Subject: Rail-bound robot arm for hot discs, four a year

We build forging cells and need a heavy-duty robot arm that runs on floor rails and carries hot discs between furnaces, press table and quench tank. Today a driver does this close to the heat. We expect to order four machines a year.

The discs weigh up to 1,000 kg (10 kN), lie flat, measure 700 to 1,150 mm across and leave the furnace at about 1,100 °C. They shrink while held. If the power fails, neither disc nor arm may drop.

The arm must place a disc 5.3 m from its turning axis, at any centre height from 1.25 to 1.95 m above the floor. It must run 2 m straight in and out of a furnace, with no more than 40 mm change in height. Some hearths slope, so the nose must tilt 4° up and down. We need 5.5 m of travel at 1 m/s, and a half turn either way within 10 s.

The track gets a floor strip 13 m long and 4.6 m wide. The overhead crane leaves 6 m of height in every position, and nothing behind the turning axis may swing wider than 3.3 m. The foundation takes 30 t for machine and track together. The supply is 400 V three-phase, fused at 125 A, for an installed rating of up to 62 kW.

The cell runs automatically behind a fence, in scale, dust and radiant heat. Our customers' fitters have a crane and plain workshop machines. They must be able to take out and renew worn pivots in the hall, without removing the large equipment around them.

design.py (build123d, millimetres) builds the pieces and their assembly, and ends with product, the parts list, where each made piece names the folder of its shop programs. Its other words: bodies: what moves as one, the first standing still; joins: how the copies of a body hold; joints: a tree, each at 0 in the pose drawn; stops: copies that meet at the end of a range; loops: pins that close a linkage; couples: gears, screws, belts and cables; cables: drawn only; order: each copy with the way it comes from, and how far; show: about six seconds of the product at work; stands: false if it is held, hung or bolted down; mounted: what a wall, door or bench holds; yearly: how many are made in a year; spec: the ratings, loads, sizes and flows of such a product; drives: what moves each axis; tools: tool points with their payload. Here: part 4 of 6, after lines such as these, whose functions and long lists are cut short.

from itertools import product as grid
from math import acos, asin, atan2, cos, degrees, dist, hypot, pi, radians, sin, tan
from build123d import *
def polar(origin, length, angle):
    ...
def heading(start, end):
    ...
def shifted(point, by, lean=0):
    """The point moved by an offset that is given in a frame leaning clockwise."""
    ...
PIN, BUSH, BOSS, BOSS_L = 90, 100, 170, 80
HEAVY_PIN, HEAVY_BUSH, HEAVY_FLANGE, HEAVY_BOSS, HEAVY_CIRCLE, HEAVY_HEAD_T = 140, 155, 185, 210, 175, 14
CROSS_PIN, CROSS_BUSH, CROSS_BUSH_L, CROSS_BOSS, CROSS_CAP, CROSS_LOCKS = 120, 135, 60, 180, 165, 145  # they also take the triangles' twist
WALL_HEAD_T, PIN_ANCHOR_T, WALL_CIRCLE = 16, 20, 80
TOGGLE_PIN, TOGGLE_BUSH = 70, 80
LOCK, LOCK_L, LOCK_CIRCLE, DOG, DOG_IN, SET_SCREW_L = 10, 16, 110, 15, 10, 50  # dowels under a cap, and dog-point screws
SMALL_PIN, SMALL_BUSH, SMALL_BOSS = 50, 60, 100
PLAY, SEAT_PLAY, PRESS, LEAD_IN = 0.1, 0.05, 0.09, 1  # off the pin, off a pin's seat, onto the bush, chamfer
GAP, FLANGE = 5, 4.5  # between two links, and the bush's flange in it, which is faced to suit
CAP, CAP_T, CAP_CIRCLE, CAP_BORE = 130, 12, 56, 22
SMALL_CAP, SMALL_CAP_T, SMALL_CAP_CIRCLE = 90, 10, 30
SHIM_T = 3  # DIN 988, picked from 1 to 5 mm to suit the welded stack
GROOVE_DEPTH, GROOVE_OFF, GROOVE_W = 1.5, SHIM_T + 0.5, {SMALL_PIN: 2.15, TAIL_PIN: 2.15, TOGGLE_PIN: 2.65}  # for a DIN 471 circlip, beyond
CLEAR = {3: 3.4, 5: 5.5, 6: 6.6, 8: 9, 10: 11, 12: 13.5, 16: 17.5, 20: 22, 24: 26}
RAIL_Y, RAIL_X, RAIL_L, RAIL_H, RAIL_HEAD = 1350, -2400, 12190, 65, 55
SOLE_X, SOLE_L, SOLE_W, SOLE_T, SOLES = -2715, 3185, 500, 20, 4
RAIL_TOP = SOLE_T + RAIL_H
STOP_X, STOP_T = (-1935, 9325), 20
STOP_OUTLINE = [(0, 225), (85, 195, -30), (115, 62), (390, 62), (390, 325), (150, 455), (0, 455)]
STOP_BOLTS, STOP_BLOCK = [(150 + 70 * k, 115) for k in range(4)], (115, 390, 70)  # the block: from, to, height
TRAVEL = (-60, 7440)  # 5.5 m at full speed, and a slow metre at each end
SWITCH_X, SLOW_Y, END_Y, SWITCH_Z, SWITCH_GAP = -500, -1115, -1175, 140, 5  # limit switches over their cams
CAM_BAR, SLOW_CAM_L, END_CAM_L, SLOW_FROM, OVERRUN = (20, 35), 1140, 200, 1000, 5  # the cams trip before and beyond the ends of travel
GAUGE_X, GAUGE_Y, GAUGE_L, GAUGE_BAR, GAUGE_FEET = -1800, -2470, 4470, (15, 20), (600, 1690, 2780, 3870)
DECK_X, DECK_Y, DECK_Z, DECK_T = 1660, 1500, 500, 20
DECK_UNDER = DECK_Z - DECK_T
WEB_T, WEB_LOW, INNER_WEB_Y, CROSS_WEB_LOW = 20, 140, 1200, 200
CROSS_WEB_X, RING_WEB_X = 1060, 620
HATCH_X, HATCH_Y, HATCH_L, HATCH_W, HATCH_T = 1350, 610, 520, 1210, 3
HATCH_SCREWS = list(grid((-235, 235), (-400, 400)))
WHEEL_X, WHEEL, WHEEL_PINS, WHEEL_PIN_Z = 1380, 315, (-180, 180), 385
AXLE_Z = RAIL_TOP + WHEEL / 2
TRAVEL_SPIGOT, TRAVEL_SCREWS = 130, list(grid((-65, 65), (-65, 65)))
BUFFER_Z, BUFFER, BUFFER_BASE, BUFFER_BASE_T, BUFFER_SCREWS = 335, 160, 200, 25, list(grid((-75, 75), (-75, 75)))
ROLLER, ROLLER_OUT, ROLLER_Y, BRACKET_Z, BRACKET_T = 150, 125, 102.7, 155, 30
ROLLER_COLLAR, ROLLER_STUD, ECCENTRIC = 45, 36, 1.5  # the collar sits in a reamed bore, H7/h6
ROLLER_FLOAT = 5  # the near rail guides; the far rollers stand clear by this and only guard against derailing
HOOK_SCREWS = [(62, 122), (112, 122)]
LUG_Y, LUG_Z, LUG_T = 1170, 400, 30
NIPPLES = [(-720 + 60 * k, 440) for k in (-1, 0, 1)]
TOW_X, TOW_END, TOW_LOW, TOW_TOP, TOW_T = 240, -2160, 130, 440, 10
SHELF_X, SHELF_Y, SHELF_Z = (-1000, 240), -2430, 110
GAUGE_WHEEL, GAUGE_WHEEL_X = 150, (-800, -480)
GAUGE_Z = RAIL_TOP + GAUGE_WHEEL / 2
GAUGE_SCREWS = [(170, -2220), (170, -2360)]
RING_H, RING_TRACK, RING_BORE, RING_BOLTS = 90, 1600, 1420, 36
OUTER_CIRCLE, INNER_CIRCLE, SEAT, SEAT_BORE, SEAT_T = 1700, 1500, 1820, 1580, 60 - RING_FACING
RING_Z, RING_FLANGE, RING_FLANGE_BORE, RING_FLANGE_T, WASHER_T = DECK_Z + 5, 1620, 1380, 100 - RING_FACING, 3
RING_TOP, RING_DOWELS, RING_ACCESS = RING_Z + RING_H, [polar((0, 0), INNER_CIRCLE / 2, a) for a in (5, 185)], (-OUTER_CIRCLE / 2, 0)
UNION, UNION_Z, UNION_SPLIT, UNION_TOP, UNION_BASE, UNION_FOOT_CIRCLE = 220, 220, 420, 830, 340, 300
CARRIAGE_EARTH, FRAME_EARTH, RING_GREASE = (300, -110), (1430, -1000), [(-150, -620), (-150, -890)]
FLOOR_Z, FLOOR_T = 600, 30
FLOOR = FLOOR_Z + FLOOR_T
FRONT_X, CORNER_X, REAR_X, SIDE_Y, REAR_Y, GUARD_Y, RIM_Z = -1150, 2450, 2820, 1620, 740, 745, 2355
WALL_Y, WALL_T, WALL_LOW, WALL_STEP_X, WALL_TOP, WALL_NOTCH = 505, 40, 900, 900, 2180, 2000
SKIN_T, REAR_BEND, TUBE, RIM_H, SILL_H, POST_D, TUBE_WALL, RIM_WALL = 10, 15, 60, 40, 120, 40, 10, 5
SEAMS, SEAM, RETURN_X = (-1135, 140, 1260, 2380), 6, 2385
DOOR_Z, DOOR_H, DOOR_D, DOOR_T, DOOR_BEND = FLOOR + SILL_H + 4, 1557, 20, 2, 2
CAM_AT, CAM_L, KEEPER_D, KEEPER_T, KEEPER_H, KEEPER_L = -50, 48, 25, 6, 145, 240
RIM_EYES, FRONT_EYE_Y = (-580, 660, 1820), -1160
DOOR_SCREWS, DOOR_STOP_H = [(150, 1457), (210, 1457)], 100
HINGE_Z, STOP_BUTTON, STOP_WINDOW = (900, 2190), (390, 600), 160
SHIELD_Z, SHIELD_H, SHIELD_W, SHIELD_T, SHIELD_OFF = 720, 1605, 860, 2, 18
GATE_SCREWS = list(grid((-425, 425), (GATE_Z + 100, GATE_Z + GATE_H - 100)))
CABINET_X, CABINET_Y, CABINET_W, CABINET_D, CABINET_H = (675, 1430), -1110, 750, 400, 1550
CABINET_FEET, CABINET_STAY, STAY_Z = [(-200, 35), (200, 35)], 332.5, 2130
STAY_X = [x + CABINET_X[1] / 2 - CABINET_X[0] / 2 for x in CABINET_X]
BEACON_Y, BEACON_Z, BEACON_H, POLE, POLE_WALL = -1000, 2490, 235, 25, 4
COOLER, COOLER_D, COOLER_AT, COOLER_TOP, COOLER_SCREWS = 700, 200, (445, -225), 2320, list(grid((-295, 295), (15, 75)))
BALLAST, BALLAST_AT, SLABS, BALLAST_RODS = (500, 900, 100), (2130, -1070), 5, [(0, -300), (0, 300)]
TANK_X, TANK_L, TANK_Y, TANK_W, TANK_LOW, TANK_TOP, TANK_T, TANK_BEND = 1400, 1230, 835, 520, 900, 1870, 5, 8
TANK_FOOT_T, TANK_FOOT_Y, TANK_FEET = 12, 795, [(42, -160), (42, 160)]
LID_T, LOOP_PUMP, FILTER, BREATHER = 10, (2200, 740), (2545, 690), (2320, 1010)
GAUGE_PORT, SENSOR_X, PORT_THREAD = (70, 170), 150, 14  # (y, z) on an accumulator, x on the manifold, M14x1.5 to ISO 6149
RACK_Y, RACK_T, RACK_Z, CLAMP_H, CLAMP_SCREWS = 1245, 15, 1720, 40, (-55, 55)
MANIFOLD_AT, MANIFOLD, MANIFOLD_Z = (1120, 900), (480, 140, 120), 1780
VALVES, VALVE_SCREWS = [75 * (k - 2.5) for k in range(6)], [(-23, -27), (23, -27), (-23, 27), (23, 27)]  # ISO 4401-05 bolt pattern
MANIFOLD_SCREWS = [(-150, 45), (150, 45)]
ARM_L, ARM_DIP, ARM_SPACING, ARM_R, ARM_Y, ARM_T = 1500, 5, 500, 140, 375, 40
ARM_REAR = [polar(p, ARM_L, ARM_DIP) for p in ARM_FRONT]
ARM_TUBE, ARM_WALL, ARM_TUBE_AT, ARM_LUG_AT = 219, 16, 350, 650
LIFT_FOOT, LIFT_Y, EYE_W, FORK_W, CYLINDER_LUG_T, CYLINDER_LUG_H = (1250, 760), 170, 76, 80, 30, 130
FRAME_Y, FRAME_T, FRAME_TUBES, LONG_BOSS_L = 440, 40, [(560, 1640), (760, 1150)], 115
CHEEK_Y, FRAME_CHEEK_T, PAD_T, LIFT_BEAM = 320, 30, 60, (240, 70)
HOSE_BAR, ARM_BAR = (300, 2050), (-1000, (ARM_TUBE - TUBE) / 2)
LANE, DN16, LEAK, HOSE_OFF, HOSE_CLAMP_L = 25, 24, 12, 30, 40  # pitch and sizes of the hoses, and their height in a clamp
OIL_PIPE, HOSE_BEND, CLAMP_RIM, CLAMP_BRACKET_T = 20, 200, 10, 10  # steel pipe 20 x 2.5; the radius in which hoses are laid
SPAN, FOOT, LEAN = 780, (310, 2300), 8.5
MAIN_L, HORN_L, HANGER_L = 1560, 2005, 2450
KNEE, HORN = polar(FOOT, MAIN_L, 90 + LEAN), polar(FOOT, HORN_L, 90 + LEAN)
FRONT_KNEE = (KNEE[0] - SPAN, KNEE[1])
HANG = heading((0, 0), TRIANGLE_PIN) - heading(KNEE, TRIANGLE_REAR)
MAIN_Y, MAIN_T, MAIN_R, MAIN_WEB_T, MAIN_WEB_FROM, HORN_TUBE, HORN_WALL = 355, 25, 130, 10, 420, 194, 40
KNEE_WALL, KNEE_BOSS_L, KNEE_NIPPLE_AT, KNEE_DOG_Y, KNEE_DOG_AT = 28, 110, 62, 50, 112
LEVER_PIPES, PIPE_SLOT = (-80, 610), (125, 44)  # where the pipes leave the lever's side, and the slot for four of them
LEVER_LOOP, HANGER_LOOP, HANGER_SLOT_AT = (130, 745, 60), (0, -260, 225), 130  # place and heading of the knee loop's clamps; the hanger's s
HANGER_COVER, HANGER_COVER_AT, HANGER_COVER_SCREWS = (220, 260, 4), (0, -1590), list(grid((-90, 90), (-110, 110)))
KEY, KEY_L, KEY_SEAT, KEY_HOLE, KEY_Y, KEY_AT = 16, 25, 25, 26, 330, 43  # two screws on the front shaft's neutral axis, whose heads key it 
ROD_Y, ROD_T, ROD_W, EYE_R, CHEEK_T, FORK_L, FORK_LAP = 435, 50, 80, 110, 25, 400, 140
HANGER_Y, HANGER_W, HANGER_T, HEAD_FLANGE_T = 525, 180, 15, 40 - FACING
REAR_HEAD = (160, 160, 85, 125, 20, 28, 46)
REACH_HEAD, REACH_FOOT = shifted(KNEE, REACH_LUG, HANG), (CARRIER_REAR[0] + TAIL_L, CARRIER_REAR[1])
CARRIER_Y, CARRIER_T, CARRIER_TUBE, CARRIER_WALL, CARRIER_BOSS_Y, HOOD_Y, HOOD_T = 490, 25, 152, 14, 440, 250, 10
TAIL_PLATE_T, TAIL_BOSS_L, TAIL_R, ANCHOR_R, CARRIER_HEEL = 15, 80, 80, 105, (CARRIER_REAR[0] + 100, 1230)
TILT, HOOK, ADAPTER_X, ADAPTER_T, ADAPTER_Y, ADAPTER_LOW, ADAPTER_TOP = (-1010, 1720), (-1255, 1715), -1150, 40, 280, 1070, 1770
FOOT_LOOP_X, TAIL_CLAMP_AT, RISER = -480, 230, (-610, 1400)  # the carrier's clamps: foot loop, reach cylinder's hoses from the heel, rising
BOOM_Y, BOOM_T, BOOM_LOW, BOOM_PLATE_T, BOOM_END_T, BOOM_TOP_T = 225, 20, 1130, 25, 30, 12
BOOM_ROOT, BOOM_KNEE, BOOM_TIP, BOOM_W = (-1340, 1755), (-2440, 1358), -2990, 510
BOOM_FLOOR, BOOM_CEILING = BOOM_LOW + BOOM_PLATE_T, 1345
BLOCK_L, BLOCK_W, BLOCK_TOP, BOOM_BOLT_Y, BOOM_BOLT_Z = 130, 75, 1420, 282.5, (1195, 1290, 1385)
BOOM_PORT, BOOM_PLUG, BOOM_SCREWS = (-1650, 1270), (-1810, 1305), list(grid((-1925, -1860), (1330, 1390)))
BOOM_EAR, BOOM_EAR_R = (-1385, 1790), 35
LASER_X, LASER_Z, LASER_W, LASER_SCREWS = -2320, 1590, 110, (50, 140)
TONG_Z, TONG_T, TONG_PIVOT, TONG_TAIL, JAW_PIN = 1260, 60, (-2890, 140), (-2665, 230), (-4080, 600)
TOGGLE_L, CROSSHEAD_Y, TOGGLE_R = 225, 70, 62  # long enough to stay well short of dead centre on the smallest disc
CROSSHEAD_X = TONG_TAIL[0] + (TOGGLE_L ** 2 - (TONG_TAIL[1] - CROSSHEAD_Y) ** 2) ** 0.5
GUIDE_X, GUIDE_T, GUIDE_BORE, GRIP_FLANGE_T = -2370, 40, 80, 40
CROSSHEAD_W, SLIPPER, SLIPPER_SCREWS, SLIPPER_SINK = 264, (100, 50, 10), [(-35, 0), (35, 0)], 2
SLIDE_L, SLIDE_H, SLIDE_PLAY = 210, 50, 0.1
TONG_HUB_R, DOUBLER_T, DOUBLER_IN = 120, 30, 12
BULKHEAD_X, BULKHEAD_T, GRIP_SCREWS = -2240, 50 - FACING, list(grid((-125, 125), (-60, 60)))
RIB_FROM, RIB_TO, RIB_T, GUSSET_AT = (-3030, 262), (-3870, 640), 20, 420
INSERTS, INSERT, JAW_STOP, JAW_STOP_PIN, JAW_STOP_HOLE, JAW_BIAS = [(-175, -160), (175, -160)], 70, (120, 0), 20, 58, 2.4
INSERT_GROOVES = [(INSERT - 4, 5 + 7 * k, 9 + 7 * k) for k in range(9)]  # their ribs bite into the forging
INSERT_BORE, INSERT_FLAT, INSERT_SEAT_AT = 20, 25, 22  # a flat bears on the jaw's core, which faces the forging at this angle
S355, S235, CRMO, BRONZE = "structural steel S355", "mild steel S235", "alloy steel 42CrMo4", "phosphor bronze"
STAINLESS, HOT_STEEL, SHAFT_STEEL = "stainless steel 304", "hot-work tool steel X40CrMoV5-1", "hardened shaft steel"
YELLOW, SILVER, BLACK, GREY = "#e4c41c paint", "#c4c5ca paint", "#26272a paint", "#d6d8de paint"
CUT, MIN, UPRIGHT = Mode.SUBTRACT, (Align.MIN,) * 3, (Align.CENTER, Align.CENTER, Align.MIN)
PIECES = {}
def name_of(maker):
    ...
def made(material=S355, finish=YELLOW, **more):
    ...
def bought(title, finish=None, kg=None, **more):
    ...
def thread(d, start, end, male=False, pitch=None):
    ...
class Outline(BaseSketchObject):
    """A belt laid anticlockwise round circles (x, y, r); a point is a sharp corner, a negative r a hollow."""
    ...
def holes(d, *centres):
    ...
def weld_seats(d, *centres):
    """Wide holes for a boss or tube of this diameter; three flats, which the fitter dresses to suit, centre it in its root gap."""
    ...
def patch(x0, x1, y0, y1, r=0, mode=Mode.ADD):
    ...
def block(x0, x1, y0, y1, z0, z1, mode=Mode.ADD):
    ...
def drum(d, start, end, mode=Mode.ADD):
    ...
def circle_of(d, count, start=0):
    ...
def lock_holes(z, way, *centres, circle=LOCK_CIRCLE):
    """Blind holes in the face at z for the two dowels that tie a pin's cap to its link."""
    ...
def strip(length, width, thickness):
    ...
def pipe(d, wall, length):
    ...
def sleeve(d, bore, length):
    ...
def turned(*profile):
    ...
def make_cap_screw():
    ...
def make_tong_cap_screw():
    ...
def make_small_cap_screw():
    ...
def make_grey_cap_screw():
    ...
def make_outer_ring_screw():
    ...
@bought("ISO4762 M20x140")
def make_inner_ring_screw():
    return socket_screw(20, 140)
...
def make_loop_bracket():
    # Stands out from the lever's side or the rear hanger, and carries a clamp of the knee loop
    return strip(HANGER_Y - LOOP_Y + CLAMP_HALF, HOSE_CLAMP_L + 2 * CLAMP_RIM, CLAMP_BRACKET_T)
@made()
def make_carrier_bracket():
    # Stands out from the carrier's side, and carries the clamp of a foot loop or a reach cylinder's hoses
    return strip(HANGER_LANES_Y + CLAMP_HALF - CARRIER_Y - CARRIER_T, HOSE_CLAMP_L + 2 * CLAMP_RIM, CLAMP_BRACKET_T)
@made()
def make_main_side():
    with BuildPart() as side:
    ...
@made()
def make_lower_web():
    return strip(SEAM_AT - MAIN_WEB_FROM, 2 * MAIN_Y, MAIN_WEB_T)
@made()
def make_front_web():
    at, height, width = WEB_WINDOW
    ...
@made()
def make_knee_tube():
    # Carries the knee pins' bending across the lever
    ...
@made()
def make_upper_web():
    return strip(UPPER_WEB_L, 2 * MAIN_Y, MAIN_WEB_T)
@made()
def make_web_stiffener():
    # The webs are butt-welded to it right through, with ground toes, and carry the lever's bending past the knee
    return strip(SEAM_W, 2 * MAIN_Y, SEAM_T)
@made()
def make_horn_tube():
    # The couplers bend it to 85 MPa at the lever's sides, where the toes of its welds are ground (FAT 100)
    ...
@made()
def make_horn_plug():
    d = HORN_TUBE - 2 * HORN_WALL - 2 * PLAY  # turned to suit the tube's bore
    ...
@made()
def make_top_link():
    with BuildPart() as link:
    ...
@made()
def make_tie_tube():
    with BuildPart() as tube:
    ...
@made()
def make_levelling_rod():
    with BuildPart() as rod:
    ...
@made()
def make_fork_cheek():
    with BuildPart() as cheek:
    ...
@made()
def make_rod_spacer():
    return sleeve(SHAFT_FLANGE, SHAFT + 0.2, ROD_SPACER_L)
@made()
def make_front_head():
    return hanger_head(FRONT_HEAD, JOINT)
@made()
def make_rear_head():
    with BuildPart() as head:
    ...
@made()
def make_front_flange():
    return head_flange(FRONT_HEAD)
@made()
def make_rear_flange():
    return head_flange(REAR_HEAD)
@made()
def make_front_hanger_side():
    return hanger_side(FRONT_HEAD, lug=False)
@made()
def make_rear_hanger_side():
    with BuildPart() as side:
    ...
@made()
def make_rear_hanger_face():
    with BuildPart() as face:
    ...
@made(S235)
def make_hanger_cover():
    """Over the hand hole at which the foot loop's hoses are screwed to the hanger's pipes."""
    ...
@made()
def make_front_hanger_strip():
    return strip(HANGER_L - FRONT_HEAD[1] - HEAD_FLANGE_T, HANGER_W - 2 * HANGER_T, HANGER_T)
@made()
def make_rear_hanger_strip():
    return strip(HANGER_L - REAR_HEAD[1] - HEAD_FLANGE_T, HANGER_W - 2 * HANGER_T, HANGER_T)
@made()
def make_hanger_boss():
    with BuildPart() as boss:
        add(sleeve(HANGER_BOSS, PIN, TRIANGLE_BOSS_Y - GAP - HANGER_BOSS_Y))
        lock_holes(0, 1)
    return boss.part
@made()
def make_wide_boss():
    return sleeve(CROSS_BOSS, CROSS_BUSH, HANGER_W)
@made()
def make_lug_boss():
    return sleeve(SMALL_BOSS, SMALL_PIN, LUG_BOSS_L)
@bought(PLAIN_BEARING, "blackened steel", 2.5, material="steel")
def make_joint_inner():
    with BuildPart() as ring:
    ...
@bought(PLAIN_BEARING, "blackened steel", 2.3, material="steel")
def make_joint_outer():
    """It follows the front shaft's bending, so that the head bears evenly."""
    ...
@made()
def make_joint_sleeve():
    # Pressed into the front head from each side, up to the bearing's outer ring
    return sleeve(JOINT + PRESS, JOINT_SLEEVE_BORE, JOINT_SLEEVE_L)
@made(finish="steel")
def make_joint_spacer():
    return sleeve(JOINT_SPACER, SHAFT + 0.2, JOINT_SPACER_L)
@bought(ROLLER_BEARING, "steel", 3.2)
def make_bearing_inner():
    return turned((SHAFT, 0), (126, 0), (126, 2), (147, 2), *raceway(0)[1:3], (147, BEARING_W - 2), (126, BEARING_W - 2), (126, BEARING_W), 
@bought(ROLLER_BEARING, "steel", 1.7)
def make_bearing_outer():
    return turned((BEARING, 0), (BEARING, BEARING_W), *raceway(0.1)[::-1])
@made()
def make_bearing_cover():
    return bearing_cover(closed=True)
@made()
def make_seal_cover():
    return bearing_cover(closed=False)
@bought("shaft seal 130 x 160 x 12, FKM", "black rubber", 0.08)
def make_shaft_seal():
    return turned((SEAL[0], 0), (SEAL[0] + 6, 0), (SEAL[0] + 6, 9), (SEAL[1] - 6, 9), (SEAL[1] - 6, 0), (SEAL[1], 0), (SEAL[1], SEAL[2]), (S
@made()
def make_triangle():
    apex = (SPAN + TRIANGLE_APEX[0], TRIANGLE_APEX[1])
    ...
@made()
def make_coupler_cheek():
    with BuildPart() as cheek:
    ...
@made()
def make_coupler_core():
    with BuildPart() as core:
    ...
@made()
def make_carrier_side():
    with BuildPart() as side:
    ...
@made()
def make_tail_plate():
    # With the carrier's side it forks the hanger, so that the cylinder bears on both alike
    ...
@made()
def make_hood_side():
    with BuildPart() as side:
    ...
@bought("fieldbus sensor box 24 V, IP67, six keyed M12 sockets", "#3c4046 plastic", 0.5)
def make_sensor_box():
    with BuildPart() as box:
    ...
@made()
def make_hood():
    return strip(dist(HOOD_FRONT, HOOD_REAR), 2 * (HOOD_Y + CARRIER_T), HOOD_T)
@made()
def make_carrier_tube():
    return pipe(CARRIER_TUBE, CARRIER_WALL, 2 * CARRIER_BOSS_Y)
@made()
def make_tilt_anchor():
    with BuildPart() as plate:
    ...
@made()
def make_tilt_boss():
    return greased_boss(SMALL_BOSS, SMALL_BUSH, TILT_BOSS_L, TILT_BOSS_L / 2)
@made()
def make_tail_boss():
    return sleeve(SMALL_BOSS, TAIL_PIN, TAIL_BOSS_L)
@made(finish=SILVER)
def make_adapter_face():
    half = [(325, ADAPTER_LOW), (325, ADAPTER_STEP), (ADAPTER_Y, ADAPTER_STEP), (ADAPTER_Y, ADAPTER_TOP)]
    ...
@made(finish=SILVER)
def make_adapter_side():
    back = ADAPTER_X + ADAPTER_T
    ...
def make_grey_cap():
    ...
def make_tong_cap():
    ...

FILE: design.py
@made(finish=SILVER)
def make_tong_hub():
    return sleeve(BOSS, BUSH, BOOM_CEILING - BOOM_FLOOR - 2 * GAP)

for twin, original in (("Grey cap", "Small cap"), ("Tong cap", "Pin cap")):
    PIECES[twin]["folder"] = PIECES[original]["folder"]

# ---------------------------------------------------------------- boom

BOOM_BACK, BOOM_SLOPE = ADAPTER_X - BOOM_END_T, heading(BOOM_KNEE, BOOM_ROOT)
BOOM_OUT = BOOM_Y + BOOM_T
TONG_PIVOTS, CROSSHEAD_PINS = ([(x, s * y) for s in (-1, 1)] for x, y in (TONG_PIVOT, (CROSSHEAD_X, CROSSHEAD_Y)))
HOOK_BOSS_L, TOP_FROM, POST_T = ADAPTER_Y - BOOM_OUT - 1, 36, 25
EAR_FROM = (BOOM_EAR[0] - BOOM_EAR_R - BOOM_KNEE[0]) / cos(radians(BOOM_SLOPE))


def roof(x):
    return BOOM_KNEE[1] + (x - BOOM_KNEE[0]) * tan(radians(BOOM_SLOPE)) + BOOM_TOP_T / cos(radians(BOOM_SLOPE))


@made(finish=SILVER)
def make_boom_side():
    with BuildPart() as side:
        with BuildSketch():
            Outline((-2750, BOOM_FLOOR), (BOOM_BACK, BOOM_FLOOR), (BOOM_BACK, HOOK[1] - 55), (*HOOK, 75), (*BOOM_EAR, BOOM_EAR_R), polar(BOOM_KNEE, EAR_FROM, BOOM_SLOPE), BOOM_KNEE,
                    (BOOM_KNEE[0], BOOM_CEILING), (-2560, BOOM_CEILING), (-2560, BOOM_CEILING - 12), (-2425, 1275, -25), (-2560, BOOM_FLOOR + 32), (-2750, BOOM_FLOOR + 14))
            holes(SMALL_PIN, HOOK)
            holes(140, BOOM_PORT)
            holes(36, BOOM_PLUG)
            holes(24, BOOM_EAR)
            holes(8, *BOOM_SCREWS)
        extrude(amount=BOOM_T)
    return side.part


def head_plate(back, half, tongue=False):
    with BuildPart() as plate:
        with BuildSketch():
            Outline((back, -half), (back, half), (BOOM_TIP + 70, half - 70, 70), (BOOM_TIP + 70, 70 - half, 70))
            if tongue:  # takes the grip's thrust back to the bulkhead
                patch(back, BULKHEAD_X, -BOOM_Y, BOOM_Y)
            holes(PIN, *TONG_PIVOTS)
            holes(95, *CROSSHEAD_PINS)
        extrude(amount=BOOM_PLATE_T)
        if tongue:
            lock_holes(BOOM_PLATE_T, -1, *TONG_PIVOTS)
    return plate.part


@made(finish=SILVER)
def make_boom_bottom():
    return head_plate(BOOM_BACK, BOOM_W / 2)


@made(finish=SILVER)
def make_head_plate():
    return head_plate(BOOM_KNEE[0], BOOM_OUT, tongue=True)


ROOF_PORT = 720


@made(finish=SILVER)
def make_boom_top():
    with BuildPart() as top:
        with BuildSketch():
            patch(TOP_FROM, EAR_FROM, -BOOM_OUT, BOOM_OUT)
            patch(TOP_FROM, dist(BOOM_KNEE, BOOM_ROOT), -BOOM_Y, BOOM_Y)
            holes(30, (ROOF_PORT, 0))
        extrude(amount=BOOM_TOP_T)
    return top.part


@made(finish=SILVER)
def make_boom_end():
    with BuildPart() as end:
        with BuildSketch():
            patch(-BOOM_OUT, BOOM_OUT, BOOM_LOW, HOOK[1] - 55)
            patch(-175, 175, BOOM_FLOOR + 8, 1600, 15, CUT)
        extrude(amount=BOOM_END_T)
    return end.part


@made(finish=SILVER)
def make_bolt_block():
    with BuildPart() as piece:
        Box(BLOCK_L, BLOCK_TOP - BOOM_FLOOR, BLOCK_W, align=MIN)
        for z in BOOM_BOLT_Z:
            drum(CLEAR[24], (0, z - BOOM_FLOOR, BLOCK_W / 2), (BLOCK_L, z - BOOM_FLOOR, BLOCK_W / 2), CUT)
    return piece.part


@made(finish=SILVER)
def make_hook_boss():
    return sleeve(SMALL_BOSS, SMALL_PIN, HOOK_BOSS_L)


@made(finish=SILVER)
def make_bulkhead():
    # Faced and bored after welding
    with BuildPart() as plate:
        with BuildSketch():
            patch(-BOOM_Y, BOOM_Y, BOOM_FLOOR - TONG_Z, 160)
            holes(GRIP_SPIGOT, (0, 0))
            holes(20, *GRIP_SCREWS)
        extrude(amount=BULKHEAD_T)
    return plate.part


@made(finish=SILVER)
def make_rod_guide():
    # Carries the two slides; the rod passes through it freely
    with BuildPart() as plate:
        with BuildSketch():
            patch(-BOOM_Y, BOOM_Y, BOOM_FLOOR - TONG_Z, BOOM_CEILING - TONG_Z)
            holes(GUIDE_BORE, (0, 0))
        extrude(amount=GUIDE_T)
    return plate.part


SLIDE_Y = CROSSHEAD_W / 2 + SLIPPER[2] + SLIDE_PLAY


@made(finish=SILVER)
def make_crosshead_slide():
    # The pair takes the jaws' side loads off the rod. It lies between the toggle links, and is welded against a gauge block
    with BuildPart() as slide:
        with BuildSketch():
            Outline((0, 0), (SLIDE_L, 0), (SLIDE_L, BOOM_Y - SLIDE_Y), (60, BOOM_Y - SLIDE_Y), (0, 15))
        extrude(amount=SLIDE_H)
    return slide.part


@bought("wear plate 100 x 50 x 10, CuZn25Al5 with graphite plugs, two countersunk holes", "bronze", 0.38, material="brass")
def make_slipper():
    with BuildPart() as plate:
        Box(*SLIPPER, align=UPRIGHT)
        chamfer(plate.edges().group_by(Axis.Z)[-1].filter_by(Axis.Y), LEAD_IN)
        with Locations(*[(*p, SLIPPER[2]) for p in SLIPPER_SCREWS]):
            CounterBoreHole(CLEAR[8] / 2, 9, SLIPPER_SINK)
        with Locations(*[(*p, SLIPPER[2] - SLIPPER_SINK) for p in SLIPPER_SCREWS]):
            CounterSinkHole(CLEAR[8] / 2, 8.97, counter_sink_angle=90)
    return plate.part


@made(finish=SILVER)
def make_head_post():
    return strip(BOOM_CEILING - BOOM_FLOOR, 70, POST_T)


@made(finish=SILVER)
def make_laser_cheek():
    back = LASER_X + 190
    with BuildPart() as cheek:
        with BuildSketch():
            Outline((LASER_X, roof(LASER_X)), (back, roof(back)), (back, LASER_Z + 25), (LASER_X, LASER_Z + 25))
            Outline((LASER_X + 30, roof(LASER_X) + 35), (back - 30, roof(back) + 15), (back - 30, LASER_Z - 55), (LASER_X + 30, LASER_Z - 55), mode=CUT)
            holes(CLEAR[10], *[(LASER_X + x, LASER_Z) for x in LASER_SCREWS])
        extrude(amount=SKIN_T)
    return cheek.part


@made(finish=SILVER)
def make_laser_shield():
    with BuildPart() as shield:
        with BuildSketch():
            patch(-100, 100, roof(LASER_X), LASER_Z + 115)
            holes(56, (0, LASER_Z - 15))
        extrude(amount=BOOM_T)
    return shield.part


@bought("laser distance sensor 24 V in a cooled housing", "#d8dade paint", 5, material="aluminium",
        threads=[thread(10, (x, s * LASER_W / 2, 0), (x, s * (LASER_W / 2 - 14), 0)) for x in LASER_SCREWS for s in (-1, 1)])
def make_laser_sensor():
    half = LASER_W / 2
    with BuildPart() as sensor:
        with BuildSketch(Plane.YZ.offset(20)):
            RectangleRounded(LASER_W, 100, 12)
        extrude(amount=260)
        drum(48, (20, 0, -15), (-30, 0, -15))
        drum(30, (280, 0, 20), (305, 0, 20))
        for x, s in grid(LASER_SCREWS, (-1, 1)):
            drum(10, (x, s * half, 0), (x, s * (half - 14), 0), CUT)
    return sensor.part


# ---------------------------------------------------------------- tongs

@made(CRMO, "blackened steel")
def make_crosshead():
    with BuildPart() as head:
        with BuildSketch():
            Rectangle(2 * GRIP_ROD_END, CROSSHEAD_W)
            holes(TOGGLE_BUSH, (0, -CROSSHEAD_Y), (0, CROSSHEAD_Y))
        extrude(amount=TONG_T)
        drum(36.5, (-GRIP_ROD_END, 0, TONG_T / 2), (GRIP_ROD_END, 0, TONG_T / 2), CUT)
        for (x, _), s in grid(SLIPPER_SCREWS, (-1, 1)):
            drum(8, (x, s * CROSSHEAD_W / 2, TONG_T / 2), (x, s * (CROSSHEAD_W / 2 - 15), TONG_T / 2), CUT)
    return head.part


@made(CRMO, SILVER)
def make_toggle_link():
    with BuildPart() as link:
        with BuildSketch():
            Outline((0, 0, TOGGLE_R), (TOGGLE_L, 0, TOGGLE_R))
            holes(TOGGLE_PIN, (0, 0), (TOGGLE_L, 0))
        extrude(amount=CHEEK_T)
    return link.part


TONG_BACK, TONG_NECK, DOUBLER_NOSE = (-3000, 620, -210), (-3555, 123, -300), (-3600, 560, 25)  # the two hollows' edges are ground smooth


@made(finish=SILVER)
def make_tong_arm():
    with BuildPart() as arm:
        with BuildSketch():
            Outline((*TONG_TAIL, 70), TONG_BACK, (-3810, 660, 85), (*JAW_PIN, 65), (-3880, 420, -150), TONG_NECK, (*TONG_PIVOT, TONG_HUB_R))
            weld_seats(BOSS, TONG_PIVOT)
            holes(TOGGLE_BUSH, TONG_TAIL)
            holes(SMALL_BUSH, JAW_PIN)
            holes(JAW_STOP_PIN, shifted(JAW_PIN, JAW_STOP))
        extrude(amount=TONG_T)
    return arm.part


@made(finish=SILVER)
def make_tong_doubler():
    """Thickens the arm from its hub to beyond its neck, and runs out on the neutral axis."""
    neck, hub = (*TONG_NECK[:2], TONG_NECK[2] - DOUBLER_IN), (*TONG_PIVOT, TONG_HUB_R - DOUBLER_IN)
    with BuildPart() as doubler:
        with BuildSketch():
            Outline(hub, (-3030, 335, 50), (-3440, 530, 40), DOUBLER_NOSE, (-3460, 470, 40), neck)
            weld_seats(BOSS, TONG_PIVOT)
        extrude(amount=DOUBLER_T)
    return doubler.part


@made(finish=SILVER)
def make_tong_rib():
    length = dist(RIB_FROM, RIB_TO)
    with BuildPart() as rib:
        with BuildSketch():
            Outline((0, 0), (length, 0), (length, 25), (length / 2, 75), (150, 60, 60), (0, 45))
        extrude(amount=RIB_T)
    return rib.part


@made(finish=SILVER)
def make_tong_gusset():
    with BuildPart() as gusset:
        with BuildSketch():
            Outline((0, 0), (75, 0), (75, 10), (10, 65), (0, 65))
        extrude(amount=RIB_T)
    return gusset.part


def jaw_cheek(insert_hole):
    ear = polar((0, 0), JAW_STOP[0], -JAW_BIAS)
    with BuildPart() as cheek:
        with BuildSketch():
            Outline((-250, -182, 28), (0, -455, -320), (250, -182, 28), (*ear, 48), (0, 0, 85), (-120, -10, 48))
            holes(SMALL_PIN, (0, 0))
            holes(JAW_STOP_HOLE, ear)
            holes(insert_hole, *INSERTS)
        extrude(amount=CHEEK_T)
    return cheek.part


@made(finish=SILVER)
def make_upper_jaw_cheek():
    return jaw_cheek(CLEAR[16])


@made(finish=SILVER)
def make_lower_jaw_cheek():
    return jaw_cheek(16)


def insert_seat(k, along, behind=0):
    """A point of the core's seat for the insert on side k, outward from the seat's middle."""
    return shifted(INSERTS[k > 0], (k * along, INSERT_FLAT + behind), k * INSERT_SEAT_AT)


@made(finish=SILVER)
def make_jaw_core():
    with BuildPart() as core:
        with BuildSketch():
            Outline(insert_seat(-1, 32), insert_seat(-1, -30), insert_seat(1, -30), insert_seat(1, 32), insert_seat(1, 32, 30), (120, -90), (-70, -70, -20), (-90, 25), (-150, 15), insert_seat(-1, 32, 30))
        extrude(amount=TONG_T + 2 * GAP)
    return core.part


@made(HOT_STEEL, "steel")
def make_jaw_insert():
    """Its flat passes the grip to the jaw's core and keeps it from rolling; the bolt in its wide bore only retains it."""
    with BuildPart() as insert:
        add(sleeve(INSERT, INSERT_BORE, TONG_T + 2 * GAP - 0.2))
        with BuildSketch(Plane.XZ):
            for d, low, high in INSERT_GROOVES:
                patch(d / 2, INSERT, low, high)
        revolve(axis=Axis.Z, mode=CUT)
        block(-INSERT, INSERT, INSERT_FLAT, INSERT, 0, 2 * TONG_T, CUT)
    return insert.part


@bought("wedge-lock washer pair DIN 25201 M16, stainless", "stainless steel", 0.007, material="stainless steel")
def make_lock_washer():
    return pipe(25.4, 4.2, WASHER_T)


@bought("eye bolt M16x120, stainless A4", "stainless steel", 0.35, material="stainless steel", threads=[thread(16, (0, 0, -80), (0, 0, -LINK_GRIP), True)])
def make_insert_bolt():
    with BuildPart() as bolt:
        drum(16, (0, 0, 0), (0, 0, -LINK_GRIP))
        drum(35, (0, 0, 0), (0, 0, 11))
        with Locations(Pos(0, 0, 32) * Rot(90, 0, 0)):
            Torus(22, 6)
    return bolt.part


@bought("centre-grooved pin ISO 8743 20 x 110", "steel", 0.27, material="steel")
def make_jaw_stop():
    d, swell = JAW_STOP_PIN, JAW_STOP_PIN + PRESS
    return turned((0, 0), (d - 2, 0), (d, 2), (d, 28), (swell, 35), (swell, 75), (d, 82), (d, 108), (d - 2, 110), (0, 110))

# ---------------------------------------------------------------- where each copy goes, in the order of assembly

PLACES, BODIES, JOINS, ORDER, DOORS = {}, {}, [], [], {}
UP, DOWN, AHEAD, BEHIND = Vector(0, 0, 1), Vector(0, 0, -1), Vector(-1, 0, 0), Vector(1, 0, 0)
SIDES = {-1: "near", 1: "far"}
OUT_OF_REACH = 5000


def outward(s):
    return Vector(0, s, 0)


def axis_of(place):
    return Plane(place).z_dir


def frame(point, lean=0):
    return Pos(point[0], 0, point[1]) * Rot(0, lean, 0)


def sideways(y, thickness, s):
    """A plate drawn in (x, z) that reaches from y outward on side s."""
    return Plane.XZ.offset(-y - thickness if s > 0 else y).location


def axial(point, y, s, way=1):
    """A round piece at y on side s, its axis pointing outward (or inward), its y upward."""
    return Plane((point[0], s * y, point[1]), x_dir=(-s * way, 0, 0), z_dir=(0, s * way, 0)).location


def across(x, thickness=0, s=1, y=0, z=0):
    """A plate drawn in (y, z) that reaches from x backward; s = -1 turns it over."""
    return Plane((x + thickness * (s < 0), y, z), x_dir=(0, s, 0), z_dir=(s, 0, 0)).location


def lying(z, *points):
    return [Pos(x, y, z) for x, y in points]


class Bench:
    """A subassembly. Each put is a step of its order; way is a direction, a list of moves, or left out for along the piece's own axis."""

    def __init__(self, name, body):
        self.name, self.body, self.steps = name, body, []

    def step(self, names, way, travel=OUT_OF_REACH):
        rounded = lambda v: [round(c, 4) + 0 for c in v]
        move = {"path": [rounded(v) for v in way]} if isinstance(way, list) else {"from": rounded(way), "travel": travel}
        self.steps.append({"put": list(names), **(move if self.steps else {})})

    def enter(self, maker, place, body=None):
        places = PLACES.setdefault(name_of(maker), [])
        places.append(place)
        BODIES.setdefault(body or self.body, []).append(name := f"{name_of(maker)}-{len(places)}")
        return name

    def put(self, maker, *places, way=None, body=None, travel=OUT_OF_REACH, **joins):
        names = [self.enter(maker, place, body) for place in places]
        self.step(names, axis_of(places[0]) if way is None else way, travel)
        JOINS.extend([name, other, kind] for kind, others in joins.items() for name in names for other in others)
        return names

    def unit(self, *parts, way):
        """A bought unit: each of its parts as (maker, place, body)."""
        names = [self.enter(*part) for part in parts]
        self.step(names, way)
        return names

    def fit(self, bench, way=UP):
        ORDER.append({"group": bench.name, "steps": bench.steps})
        self.step([f"@{bench.name}"], way)

    def screw(self, maker, face, points, body=None, travel=60, then=()):
        return self.put(maker, *[face * Pos(*p) for p in points], way=[axis_of(face) * travel, *then] if then else None, body=body, travel=travel)

    def bush(self, maker, point, faces, s, into, origin=Location(), body=None):
        """A flanged bush from each side of a boss whose faces stand at these two y."""
        return [self.put(maker, origin * axial(point, y, s, way), body=body, travel=50, press=[seat])[0] for y, way, seat in zip(faces, (-1, 1), into * 2)]

    def cap(self, end, maker=make_pin_cap, body=None, greased=False, locked=False):
        """A locked cap is dowelled to the link under it, and keeps its pin from turning."""
        large = maker in (make_pin_cap, make_tong_cap, make_cross_cap)
        if locked:
            self.screw(make_lock_dowel, end * Pos(0, 0, -LOCK_L / 2), circle_of(CROSS_LOCKS if maker is make_cross_cap else LOCK_CIRCLE, 2, 90), body, 20)
        self.put(maker, end, body=body, travel=20)
        screw = {make_tong_cap: make_tong_cap_screw, make_small_cap: make_small_cap_screw, make_grey_cap: make_grey_cap_screw}.get(maker, make_cap_screw)
        self.screw(screw, end * Pos(0, 0, CAP_T if large else SMALL_CAP_T), circle_of(CAP_CIRCLE if large else SMALL_CAP_CIRCLE, 4), body)
        if greased:
            self.put(make_grease_nipple, end, body=body, travel=25)

    def pin(self, maker, start, length, body=None, cap=make_pin_cap, greased=0, locked=0):
        """A pin with a screwed cap on each end; greased, locked: the end with the nipple or the dowels, 1 for the far one and -1 for the start."""
        self.put(maker, start, body=body, travel=length + 20)
        self.cap(start * Pos(0, 0, length), cap, body, greased > 0, locked > 0)
        self.cap(start * Rot(180, 0, 0), cap, body, greased < 0, locked < 0)

    def flanged_pin(self, maker, head, length):
        self.put(maker, head, travel=length + 20)
        self.screw(make_cap_screw, head * Pos(0, 0, HEAVY_HEAD_T), HEAVY_SCREWS)
        self.put(make_grease_nipple, head * Pos(0, 0, -length) * Rot(180, 0, 0), travel=25)

    def bracketed_clamp(self, bracket, clamp, root, onto):
        """A bracket from the plate at y = root to the far end of a hose clamp, and the clamp on it."""
        way = outward(1 if clamp.position.Y > root else -1)
        start = (clamp * Pos(0, 0, -CLAMP_BRACKET_T)).position
        plate = self.put(bracket, Plane((start.X, root, start.Z), x_dir=way, z_dir=axis_of(clamp)).location, way=way, weld=onto)
        self.put(make_hose_clamp, clamp, way=way, weld=plate)

    def earth(self, at):
        self.put(make_earth_lug, at)
        self.put(make_screw_m10, at * Pos(0, 0, 3))

    def clip_pin(self, maker, head, grip, body=None):
        self.put(maker, head, body=body, travel=grip + 20)
        rings = {make_tail_pin: (make_tail_shim, make_tail_clip), make_link_pin: (make_toggle_shim, make_toggle_clip)}.get(maker, (make_shim, make_circlip))
        for ring, off in zip(rings, (0, GROOVE_OFF + 0.1)):
            self.put(ring, head * Pos(0, 0, -grip - off) * Rot(180, 0, 0), body=body, travel=20)


def clamp_at(point, way, y, hand=1):
    """A clamp whose hoses pass this point at this heading; its weld plate lies to their right, or with hand = -1 to their left."""
    return Pos(0, y, 0) * frame(point, -way) * Rot(90 - 90 * hand, 0, 0) * Pos(0, 0, -HOSE_OFF)


def beside_carrier(edge, slope, s):
    """A clamp outside the carrier's side, whose hoses lie just below this point of its lower edge."""
    return clamp_at(polar(edge, OIL_PIPE / 2 + GAP, slope - 90), slope + 180, s * HANGER_LANES_Y)


ARM_CLAMPS = [frame(ARM_REAR[1], -ARM_DIP) * Pos(x, 0, ARM_TUBE / 2) for x in (-ARM_TUBE_AT, ARM_BAR[0])]
FRAME_CLAMPS = [frame(polar(FRAME_TUBES[0], ARM_TUBE / 2, 45), 45), frame((HOSE_BAR[0] - TUBE / 2, HOSE_BAR[1]), -90)]
LEVER_CLAMP = frame(FOOT, -LEAN) * frame((LEVER_PIPES[0] - HOSE_OFF, MAIN_WEB_FROM + 50), 90)
KNEE_CLAMPS = {s: (frame(FOOT, -LEAN) * clamp_at(LEVER_LOOP, LEVER_LOOP[2], s * LOOP_Y, -1), frame(KNEE, HANG) * clamp_at(HANGER_LOOP, HANGER_LOOP[2], s * LOOP_Y, -1)) for s in SIDES}
KNEE_LOCK = frame(KNEE, KNEE_DOG_AT - LEAN)  # its x points at the front web's hand hole
FRONT_LOCK = frame(FRONT_KNEE, KEY_AT)  # its x points along the key screws
HANGER_LANE = REAR_HEAD[0] - HANGER_T - HOSE_OFF
HANGER_CLAMPS = {s: [frame(KNEE, HANG) * clamp_at((HANGER_LANE, z), -90, s * HANGER_LANES_Y, -1) for z in (HANGER_COVER_AT[1] + 110, 90 - HANGER_L)] for s in SIDES}
TAIL_SLOPE = heading(CARRIER_HEEL, REACH_FOOT) - degrees(asin(TAIL_R / dist(CARRIER_HEEL, REACH_FOOT)))
CARRIER_CLAMPS = {s: (beside_carrier((FOOT_LOOP_X, CARRIER_HEEL[1]), 0, s), beside_carrier(polar(CARRIER_HEEL, TAIL_CLAMP_AT, TAIL_SLOPE), TAIL_SLOPE, s)) for s in SIDES}
RISER_CLAMPS = {s: axial(RISER, HOOD_Y, s, -1) * Rot(0, 0, 90) for s in SIDES}


def cylinder(barrel, rod, foot, head, y, name, turn=0):
    lean = 90 - heading(foot, head)
    return (barrel, Pos(0, y, 0) * frame(foot, lean) * Rot(0, 0, turn), f"{name} barrel"), (rod, Pos(0, y, 0) * frame(head, lean), f"{name} rod")


def lay_track(site):
    for s in SIDES:
        soles = [site.put(make_sole_plate, Pos(SOLE_X + k * SOLE_L, s * RAIL_Y, 0))[0] for k in range(SOLES)]
        site.put(make_rail, across(RAIL_X, y=s * RAIL_Y, z=SOLE_T), way=UP, weld=soles)
        front, rear = (SWITCH_X + end for end in TRAVEL)
        cams = [(make_slow_cam, SLOW_CAM_L, x, SLOW_Y) for x in (front + SLOW_FROM - SLOW_CAM_L, rear - SLOW_FROM)]
        cams += [(make_end_cam, END_CAM_L, x, END_Y) for x in (front - OVERRUN - END_CAM_L, rear + OVERRUN)]
        for maker, length, x, y in cams * (s < 0):
            site.put(maker, Pos(x, y, SOLE_T), weld=sorted({soles[(end - SOLE_X) // SOLE_L] for end in (x + 30, x + length - 30)}))
    for k in range(2):
        feet = site.put(make_gauge_foot, *[across(GAUGE_X + k * GAUGE_L + x, y=GAUGE_Y) for x in GAUGE_FEET], way=UP)
        site.put(make_gauge_bar, across(GAUGE_X + k * GAUGE_L, y=GAUGE_Y, z=RAIL_TOP - GAUGE_BAR[1] / 2), way=UP, weld=feet + ["Gauge bar-1"] * k)


def fit_stops(site):
    for (x, turn), (s, side) in grid(zip(STOP_X, (180, 0)), SIDES.items()):
        stop, at = Bench(f"{side} {'front' if turn else 'rear'} stop", "track"), Pos(x, s * RAIL_Y, 0) * Rot(0, 0, turn)
        nose = stop.put(make_stop_nose, at * Pos(0, 0, STOP_OUTLINE[-1][1]) * Rot(0, 90, 0))
        for k in SIDES:
            stop.put(make_stop_cheek, at * sideways(RAIL_HEAD / 2, STOP_T, k), way=axis_of(at * axial((0, 0), 0, k)), weld=nose)
        site.put(make_stop_block, at * sideways(-RAIL_HEAD / 2, RAIL_HEAD, 1), way=UP, weld=[f"Rail-{1 + (s > 0)}"])
        site.fit(stop)
        for maker, k in ((make_stop_bolt, 1), (make_nut_m20, -1)):
            site.put(maker, *[at * axial(p, RAIL_HEAD / 2 + STOP_T, k) for p in STOP_BOLTS], travel=150)


def carriage():
    bench = Bench("carriage", "carriage")
    deck = bench.put(make_deck, Pos(0, 0, DECK_UNDER))
    seat = []
    for half in ring_halves(RING_Z - SEAT_T):
        seat += bench.put(make_ring_seat, half, weld=deck + seat)
    webs = {s: bench.put(make_inner_web, sideways(INNER_WEB_Y, WEB_T, s), way=DOWN, weld=deck) for s in SIDES}
    ring_webs = []
    for k, half in zip(SIDES, seat):
        ring_webs += bench.put(make_ring_web, across(k * RING_WEB_X - WEB_T / 2), way=DOWN, weld=[*deck, half, *webs[-1], *webs[1]])
        bench.put(make_cross_web, across(k * CROSS_WEB_X - WEB_T / 2), way=DOWN, weld=deck + webs[-1] + webs[1])
    bench.put(make_union_bridge, Pos(0, 0, UNION_Z - WEB_T), way=DOWN, weld=ring_webs)
    bench.earth(Pos(*CARRIAGE_EARTH, UNION_Z) * Rot(0, 0, 180))
    for s in SIDES:
        webs[s] += bench.put(make_outer_web, sideways(DECK_Y - WEB_T, WEB_T, s), way=DOWN, weld=deck)
        bench.put(make_beam_flange, Pos(-CROSS_WEB_X, s * RAIL_Y, WEB_LOW), way=DOWN, weld=webs[s])
    bench.put(make_switch_bracket, Pos(0, 0, SWITCH_Z - TOW_T), way=DOWN, weld=webs[-1][:1])
    ends = {k: Rot(0, 0, 90 - 90 * k) * Pos(DECK_X + WEB_T, 0, 0) for k in SIDES}
    for k, end in ends.items():
        plate = bench.put(make_end_plate, end * across(-WEB_T), weld=deck + webs[-1] + webs[1])
        bench.put(make_lifting_lug, *[end * Pos(0, 0, LUG_Z) * sideways(LUG_Y, LUG_T, s) for s in SIDES], way=BEHIND * k, weld=plate)
        for s, maker in zip(SIDES, (make_roller_bracket, make_far_bracket)):
            bench.put(maker, end * Pos(0, k * s * RAIL_Y, BRACKET_Z), way=BEHIND * k, weld=plate)
    floor = bench.put(make_tow_floor, Pos(0, -DECK_Y, TOW_LOW + 10) * Rot(0, 0, -90), way=outward(-1), weld=webs[-1][1:])
    sides = [bench.put(maker, across(x), way=outward(-1), weld=floor + webs[-1][1:])[0] for maker, x in ((make_tow_side, -TOW_X - TOW_T), (make_tow_chain_side, TOW_X))]
    bench.put(make_tow_bar, Pos(-TOW_X, TOW_END + 20, 280), weld=sides)
    bench.put(make_chain_seat, Pos(0, 0, TOW_SEAT - 15), weld=sides[1:])
    bench.put(make_gauge_shelf, Pos(0, 0, SHELF_Z - TOW_T), way=DOWN, weld=sides)
    for k, (s, side) in grid(SIDES, SIDES.items()):
        wheel, body = axial((k * WHEEL_X, AXLE_Z), RAIL_Y, s), f"{side} {'rear' if k > 0 else 'front'} wheel"
        bench.unit((make_wheel_housing, wheel, None), (make_wheel, wheel, body), way=DOWN)
        for x in WHEEL_PINS:
            bench.put(make_shim, *[axial((k * WHEEL_X + x, WHEEL_PIN_Z), y, s) for y in (INNER_WEB_Y + WEB_T, DECK_Y - WEB_T - SHIM_T)], way=DOWN)
            bench.clip_pin(make_wheel_pin, axial((k * WHEEL_X + x, WHEEL_PIN_Z), DECK_Y, s), WHEEL_GRIP)
        bench.cap(axial((k * WHEEL_X, AXLE_Z), DECK_Y, s))
        flange = axial((k * WHEEL_X, AXLE_Z), INNER_WEB_Y, s, -1)
        bench.unit((make_travel_drive, flange, None), (make_travel_shaft, flange, body), way=[outward(-s) * 200, DOWN * 1000])
        bench.screw(make_bolt_m16, flange * Pos(0, 0, 20), TRAVEL_SCREWS, travel=500, then=[DOWN * 1000])
    bench.screw(make_limit_switch, Pos(0, 0, SWITCH_Z), SWITCHES, travel=90, then=[outward(1) * 300, DOWN * 1000])
    for way, end in ends.items():
        rollers = [end * Pos(ROLLER_OUT + ECCENTRIC, way * s * RAIL_Y + k * (ROLLER_Y + ROLLER_FLOAT * (s > 0)), BRACKET_Z) for s, k in grid(SIDES, SIDES)]
        bench.put(make_guide_roller, *rollers, way=DOWN)
        bench.put(make_rod_nut, *[at * Pos(0, 0, BRACKET_T) for at in rollers], travel=45)
        for s in SIDES:
            bench.put(make_buffer_base, base := end * across(0, y=s * RAIL_Y, z=BUFFER_Z))
            bench.screw(make_bolt_m16, base * Pos(0, 0, BUFFER_BASE_T), BUFFER_SCREWS)
            bench.put(make_buffer, base * Pos(0, 0, BUFFER_BASE_T), travel=60)
    bench.screw(make_grease_nipple, ends[-1] * across(0), [(y, z) for y, z in NIPPLES])
    for x, name in zip(GAUGE_WHEEL_X, ("first", "second")):
        at = Pos(x, GAUGE_Y, GAUGE_Z)
        bench.unit((make_travel_encoder, at, None), (make_measuring_wheel, at, f"{name} measuring wheel"), way=UP)
        bench.screw(make_screw_m10, Pos(x, 0, SHELF_Z + 10), GAUGE_SCREWS)
    for at in lying(DECK_Z, *HATCHES):
        bench.put(make_deck_hatch, at)
        bench.screw(make_screw_m8, at * Pos(0, 0, HATCH_T), HATCH_SCREWS)
    ring = Pos(0, 0, RING_Z)
    bench.unit((make_outer_ring, ring, None), (make_inner_ring, ring, "upper frame"), way=UP)
    bench.screw(make_outer_ring_screw, ring * Pos(0, 0, RING_H - RING_STEP - RING_SINK), circle_of(OUTER_CIRCLE, RING_BOLTS), travel=150)
    return bench, ends


def guide_carriage(site, ends):
    for end, s in grid(ends.values(), SIDES):
        site.put(make_rail_hook, end * across(0, WEB_T, s, y=s * RAIL_Y), way=Plane(end).y_dir * s, body="carriage", travel=170)
        site.screw(make_bolt_m16, end * across(WEB_T), [(s * (RAIL_Y + y), z) for y, z in HOOK_SCREWS], "carriage", 45, [Plane(end).y_dir * s * 300])

def hang_door(bench, s, k, maker, hand, posts, sill):
    body, width, hinged = f"{SIDES[s]} {('front', 'middle', 'rear')[k]} door", SEAMS[k + 1] - SEAMS[k] - SEAM, (0, 1, 3)[k]
    at = Pos(SEAMS[k + (s < 0)] + s * SEAM / 2, s * SIDE_Y, DOOR_Z) * Rot(0, 0, 90 - 90 * s)
    leaf, cams = bench.put(maker, at, way=outward(s), body=body), []
    for z in HINGE_Z:
        hinge_place = Pos(SEAMS[hinged], s * SIDE_Y, z) * Rot(0, 0, 90 - 90 * s) * Rot(0, 90 - 90 * hand, 0)
        pin, knuckle = bench.unit((make_hinge_pin, hinge_place, None), (make_hinge_eye, hinge_place, body), way=outward(s))
        JOINS.extend([[pin, posts[min(hinged, len(posts) - 1)], "weld"], [knuckle, *leaf, "weld"]])
    for fastener, y, k_out in ((make_door_screw, 0, 1), (make_nut_m8, -DOOR_T, -1)):
        bench.put(fastener, *[at * axial(p, y, 1, k_out) for p in from_free_edge(width, hand, DOOR_SCREWS)], way=[outward(s * k_out) * 100, UP * 1000], body=body)
    for n, p in enumerate(latches(width, hand), 1):
        place = at * axial(p, 0, 1)
        latch, cam = bench.unit((make_door_latch, place, body), (make_latch_cam, place, f"{body} cam {n}"), way=outward(s))
        JOINS.append([latch, *leaf, "snap"])
        cams.append((f"{body} cam {n}", place * Pos(0, CAM_AT, 0), latch, cam))
    x = (at * Pos(sum(p[0] for p in latches(width, hand)) / 2, 0, 0)).position.X
    keeper = bench.put(make_latch_keeper, frame((x, FLOOR + SILL_H), -90) * sideways(SIDE_Y - KEEPER_D - KEEPER_T, KEEPER_T, s),
                       way=[Plane(hinge_place).x_dir * -250, outward(-s) * 100, UP * 3000], weld=sill)
    if maker is make_button_door:
        recess = at * Pos(STOP_BUTTON[0], -DOOR_T, STOP_BUTTON[1] - STOP_WINDOW / 2 - 5)
        bench.put(make_button_recess, recess, way=[outward(1) * 120, UP * 3000], body=body, weld=leaf)
        button = recess * axial((0, STOP_WINDOW / 2 + 5), DOOR_T / 2 - RECESS_D, 1)
        bench.put(make_stop_button, button, body=body)
        bench.put(make_button_nut, button * Pos(0, 0, -DOOR_T) * Rot(180, 0, 0), body=body, travel=60)
    DOORS[body] = hinge_place * Pos(*HINGE_AT), cams, *keeper, ()


def upper_frame():
    bench = Bench("upper frame", "upper frame")
    floor = bench.put(make_floor_plate, Pos(0, 0, FLOOR_Z))
    flange = []
    for half in ring_halves(RING_TOP):
        flange += bench.put(make_ring_flange, half, weld=floor + flange)
    centre = bench.put(make_centre_plate, Pos(0, 0, FLOOR_Z), weld=flange)
    walls = {s: bench.put(maker, sideways(WALL_Y, WALL_T, s), way=UP, weld=floor + flange + centre) for s, maker in ((-1, make_near_wall), (1, make_far_wall))}
    bench.put(make_lift_beam, Pos(LIFT_FOOT[0] - LIFT_BEAM[0] / 2, 0, FLOOR_Z - LIFT_BEAM[1]), way=DOWN, weld=floor)
    bench.earth(Pos(*FRAME_EARTH, FLOOR) * Rot(0, 0, 180))
    for s in SIDES:
        pad = bench.put(make_pivot_pad, sideways(WALL_Y - PAD_T, PAD_T, s), way=UP, weld=walls[s])
        bench.put(make_wall_boss, *[axial(p, FRAME_Y, s) for p in ARM_REAR], weld=walls[s] + pad)
        for y in (LIFT_Y - FORK_W / 2 - CYLINDER_LUG_T, LIFT_Y + FORK_W / 2):
            bench.put(make_cylinder_lug, frame((LIFT_FOOT[0], FLOOR)) * sideways(y, CYLINDER_LUG_T, s), way=UP, weld=floor)
    for p, s in grid(ARM_REAR, SIDES):
        bench.put(make_pin_anchor, anchor := axial(p, FRAME_Y + LONG_BOSS_L, s))
        bench.screw(make_anchor_screw, anchor * Pos(0, 0, PIN_ANCHOR_T), HEAVY_SCREWS)
    rear = bench.put(make_rear_wall, Pos(0, 0, FLOOR), weld=floor + walls[-1] + walls[1])
    for k in range(SLABS):
        bench.put(make_ballast_slab, Pos(*BALLAST_AT, FLOOR + k * BALLAST[2]))
    top = Pos(0, 0, FLOOR + SLABS * BALLAST[2])
    bench.screw(make_tie_rod, top * Pos(0, 0, 32), TIE_RODS, travel=OUT_OF_REACH)
    bench.screw(make_nut_m24, top, TIE_RODS)
    hood = bench.put(make_cooler_hood, SLANT * Pos(0, 0, COOLER_TOP), weld=rear)
    bench.put(make_hood_gusset, *[SLANT * across(x, s=-1, y=-SKIN_T / 2, z=COOLER_TOP + SKIN_T) for x in (50, 770)], way=UP, weld=hood + rear)
    for x in STAY_X:
        stay = bench.put(make_stay, axial((x, STAY_Z), WALL_Y + WALL_T, -1), way=UP, weld=walls[-1])
        bench.put(make_stay_plate, axial((x, STAY_Z), -CABINET_Y - STAY_PLATE_T, -1), way=UP, weld=stay)
    bench.put(make_beacon_pole, Pos(STAY_X[0], BEACON_Y, STAY_Z + TUBE / 2), weld=["Stay-1"])
    leaves = {-1: [(make_near_front_door, -1), (make_side_door, -1), (make_button_door, 1)], 1: [(make_far_front_door, 1), (make_far_middle_door, 1), (make_side_door, -1)]}
    for s in SIDES:
        front = bench.put(make_front_wall, across(FRONT_X, SKIN_T, s, s * GUARD_Y, SHIELD_Z), way=UP, weld=floor)
        bench.put(make_guard, sideways(GUARD_Y, SKIN_T, s), way=UP, weld=floor + front)
        if s > 0:
            bench.put(make_bottle_rack, sideways(RACK_Y, RACK_T, s), way=UP, weld=floor + front)
        sill = bench.put(make_sill, across(FRONT_X + SKIN_T, y=s * (SIDE_Y - TUBE / 2), z=FLOOR + SILL_H / 2), way=UP, weld=floor + front + rear)
        bench.put(make_sill_cap, across(RETURN_X, RIM_WALL, s, s * (SIDE_Y - TUBE), FLOOR + SILL_H / 2), way=UP, weld=sill + rear)
        spots = [(x, s * (SIDE_Y - DOOR_D - POST_D / 2)) for x in POST_X]
        stop = spots.pop(2) if s < 0 else None
        posts = bench.put(make_post, *lying(FLOOR + SILL_H, *spots), weld=sill)
        rim = bench.put(make_side_rim, across(FRONT_X + SKIN_T, y=s * (SIDE_Y - TUBE / 2), z=RIM_Z - RIM_H / 2), way=UP, weld=posts + front)
        if stop:
            bench.put(make_door_stop, Pos(*stop, FLOOR + SILL_H), way=outward(s), weld=sill)
            bench.put(make_door_stop, Pos(*stop, RIM_Z - RIM_H - DOOR_STOP_H), way=outward(s), weld=rim)
            bench.put(make_rim_eye, *lying(RIM_Z, *[(x, s * (SIDE_Y - TUBE / 2)) for x in RIM_EYES]), weld=rim)
        bench.put(make_corner_block, across(RETURN_X, y=s * (SIDE_Y - (TUBE + SKIN_T) / 2), z=RIM_Z - RIM_H / 2), way=UP, weld=rim + rear)
        rim = bench.put(make_front_rim, axial((POST_X[0], RIM_Z - RIM_H / 2), GUARD_Y + RIM_WALL, s), way=UP, weld=front + rim)
        bench.put(make_rim_cap, axial((POST_X[0] + s * (TUBE - SKIN_T) / 2, RIM_Z - RIM_H / 2), GUARD_Y, s), way=UP, weld=rim)
        if s < 0:
            bench.put(make_rim_eye, Pos(POST_X[0], FRONT_EYE_Y, RIM_Z) * Rot(0, 0, 90), weld=rim)
        for k, (maker, hand) in enumerate(leaves[s]):
            hang_door(bench, s, k, maker, hand, posts, sill)
    bench.put(make_rear_gate, across(REAR_X))
    bench.screw(make_screw_m8, across(REAR_X + HATCH_T), GATE_SCREWS)
    return bench


def tank():
    bench = Bench("tank", "upper frame")
    shell = bench.put(make_tank_shell, across(TANK_X, y=TANK_Y))
    shell += bench.put(make_tank_shell, across(TANK_X, TANK_L, -1, TANK_Y), way=outward(1), weld=shell)
    ends = []
    for (x, k), maker in zip(TANK_ENDS, (make_tank_front, make_tank_back)):
        ends += bench.put(maker, across(x - SKIN_T * (k < 0)), way=BEHIND * k, weld=shell)
        bench.put(make_tank_foot, Pos(x, TANK_FOOT_Y, FLOOR) * Rot(0, 0, 90 - 90 * k), way=DOWN, weld=ends[-1:])
    bench.put(make_tank_baffle, across(BAFFLE_X, y=TANK_Y), way=UP, weld=shell)
    top = bench.put(make_tank_lid, Pos(0, 0, TANK_TOP), weld=shell + ends)
    bench.put(make_wide_dip_pipe, *lying(TANK_TOP + LID_T, LOOP_PORT, RETURN_PORT), weld=top)
    shelf, lid = Pos(*MANIFOLD_AT, MANIFOLD_Z - SHELF_T), Pos(0, 0, TANK_TOP + LID_T)
    bench.put(make_valve_shelf, shelf, way=AHEAD, weld=ends[:1])
    bench.screw(make_screw_plug, across(TANK_X + TANK_L + SKIN_T), [SUCTION])
    for maker, (y, z) in ((make_suction_valve, SUCTION), (make_cleaning_cover, MANHOLE)):
        bench.put(maker, across(TANK_X - SKIN_T, s=-1, y=y, z=z), weld=ends[:1])
    valves = Bench("manifold", "upper frame")
    valves.put(make_manifold, shelf * Pos(0, 0, SHELF_T))
    valves.screw(make_gallery_plug, shelf * across(MANIFOLD[0] / 2, z=SHELF_T), [P_GALLERY, T_GALLERY])
    valves.screw(make_gallery_fitting, shelf * across(-MANIFOLD[0] / 2, s=-1, z=SHELF_T), [(-y, z) for y, z in (P_GALLERY, T_GALLERY)])
    valves.put(make_work_fitting, *[shelf * axial((x + WORK_X, SHELF_T + z), MANIFOLD[1] / 2, 1) for x, z in grid(VALVES, WORK_Z)], travel=60)
    valves.put(make_pressure_sensor, shelf * axial((SENSOR_X, SHELF_T + P_GALLERY[1]), MANIFOLD[1] / 2, -1), travel=60)
    bench.fit(valves)
    bench.screw(make_dip_pipe, lid, [LEAK_PORT, DUMP_PORT], travel=OUT_OF_REACH)
    bench.screw(make_bolt_m12, shelf * Rot(180, 0, 0), [(x, -y) for x, y in MANIFOLD_SCREWS])
    for x in VALVES:
        bench.put(make_valve, face := shelf * Pos(x, 0, SHELF_T + MANIFOLD[2]))
        bench.screw(make_valve_screw, face * Pos(0, 0, 30), VALVE_SCREWS, travel=200)
    for maker, at in ((make_loop_pump, LOOP_PUMP), (make_oil_filter, FILTER), (make_breather, BREATHER)):
        bench.put(maker, lid * Pos(*at))
    bench.screw(make_screw_m10, lid * Pos(0, 0, 10), LID_SCREWS, travel=30)
    return bench
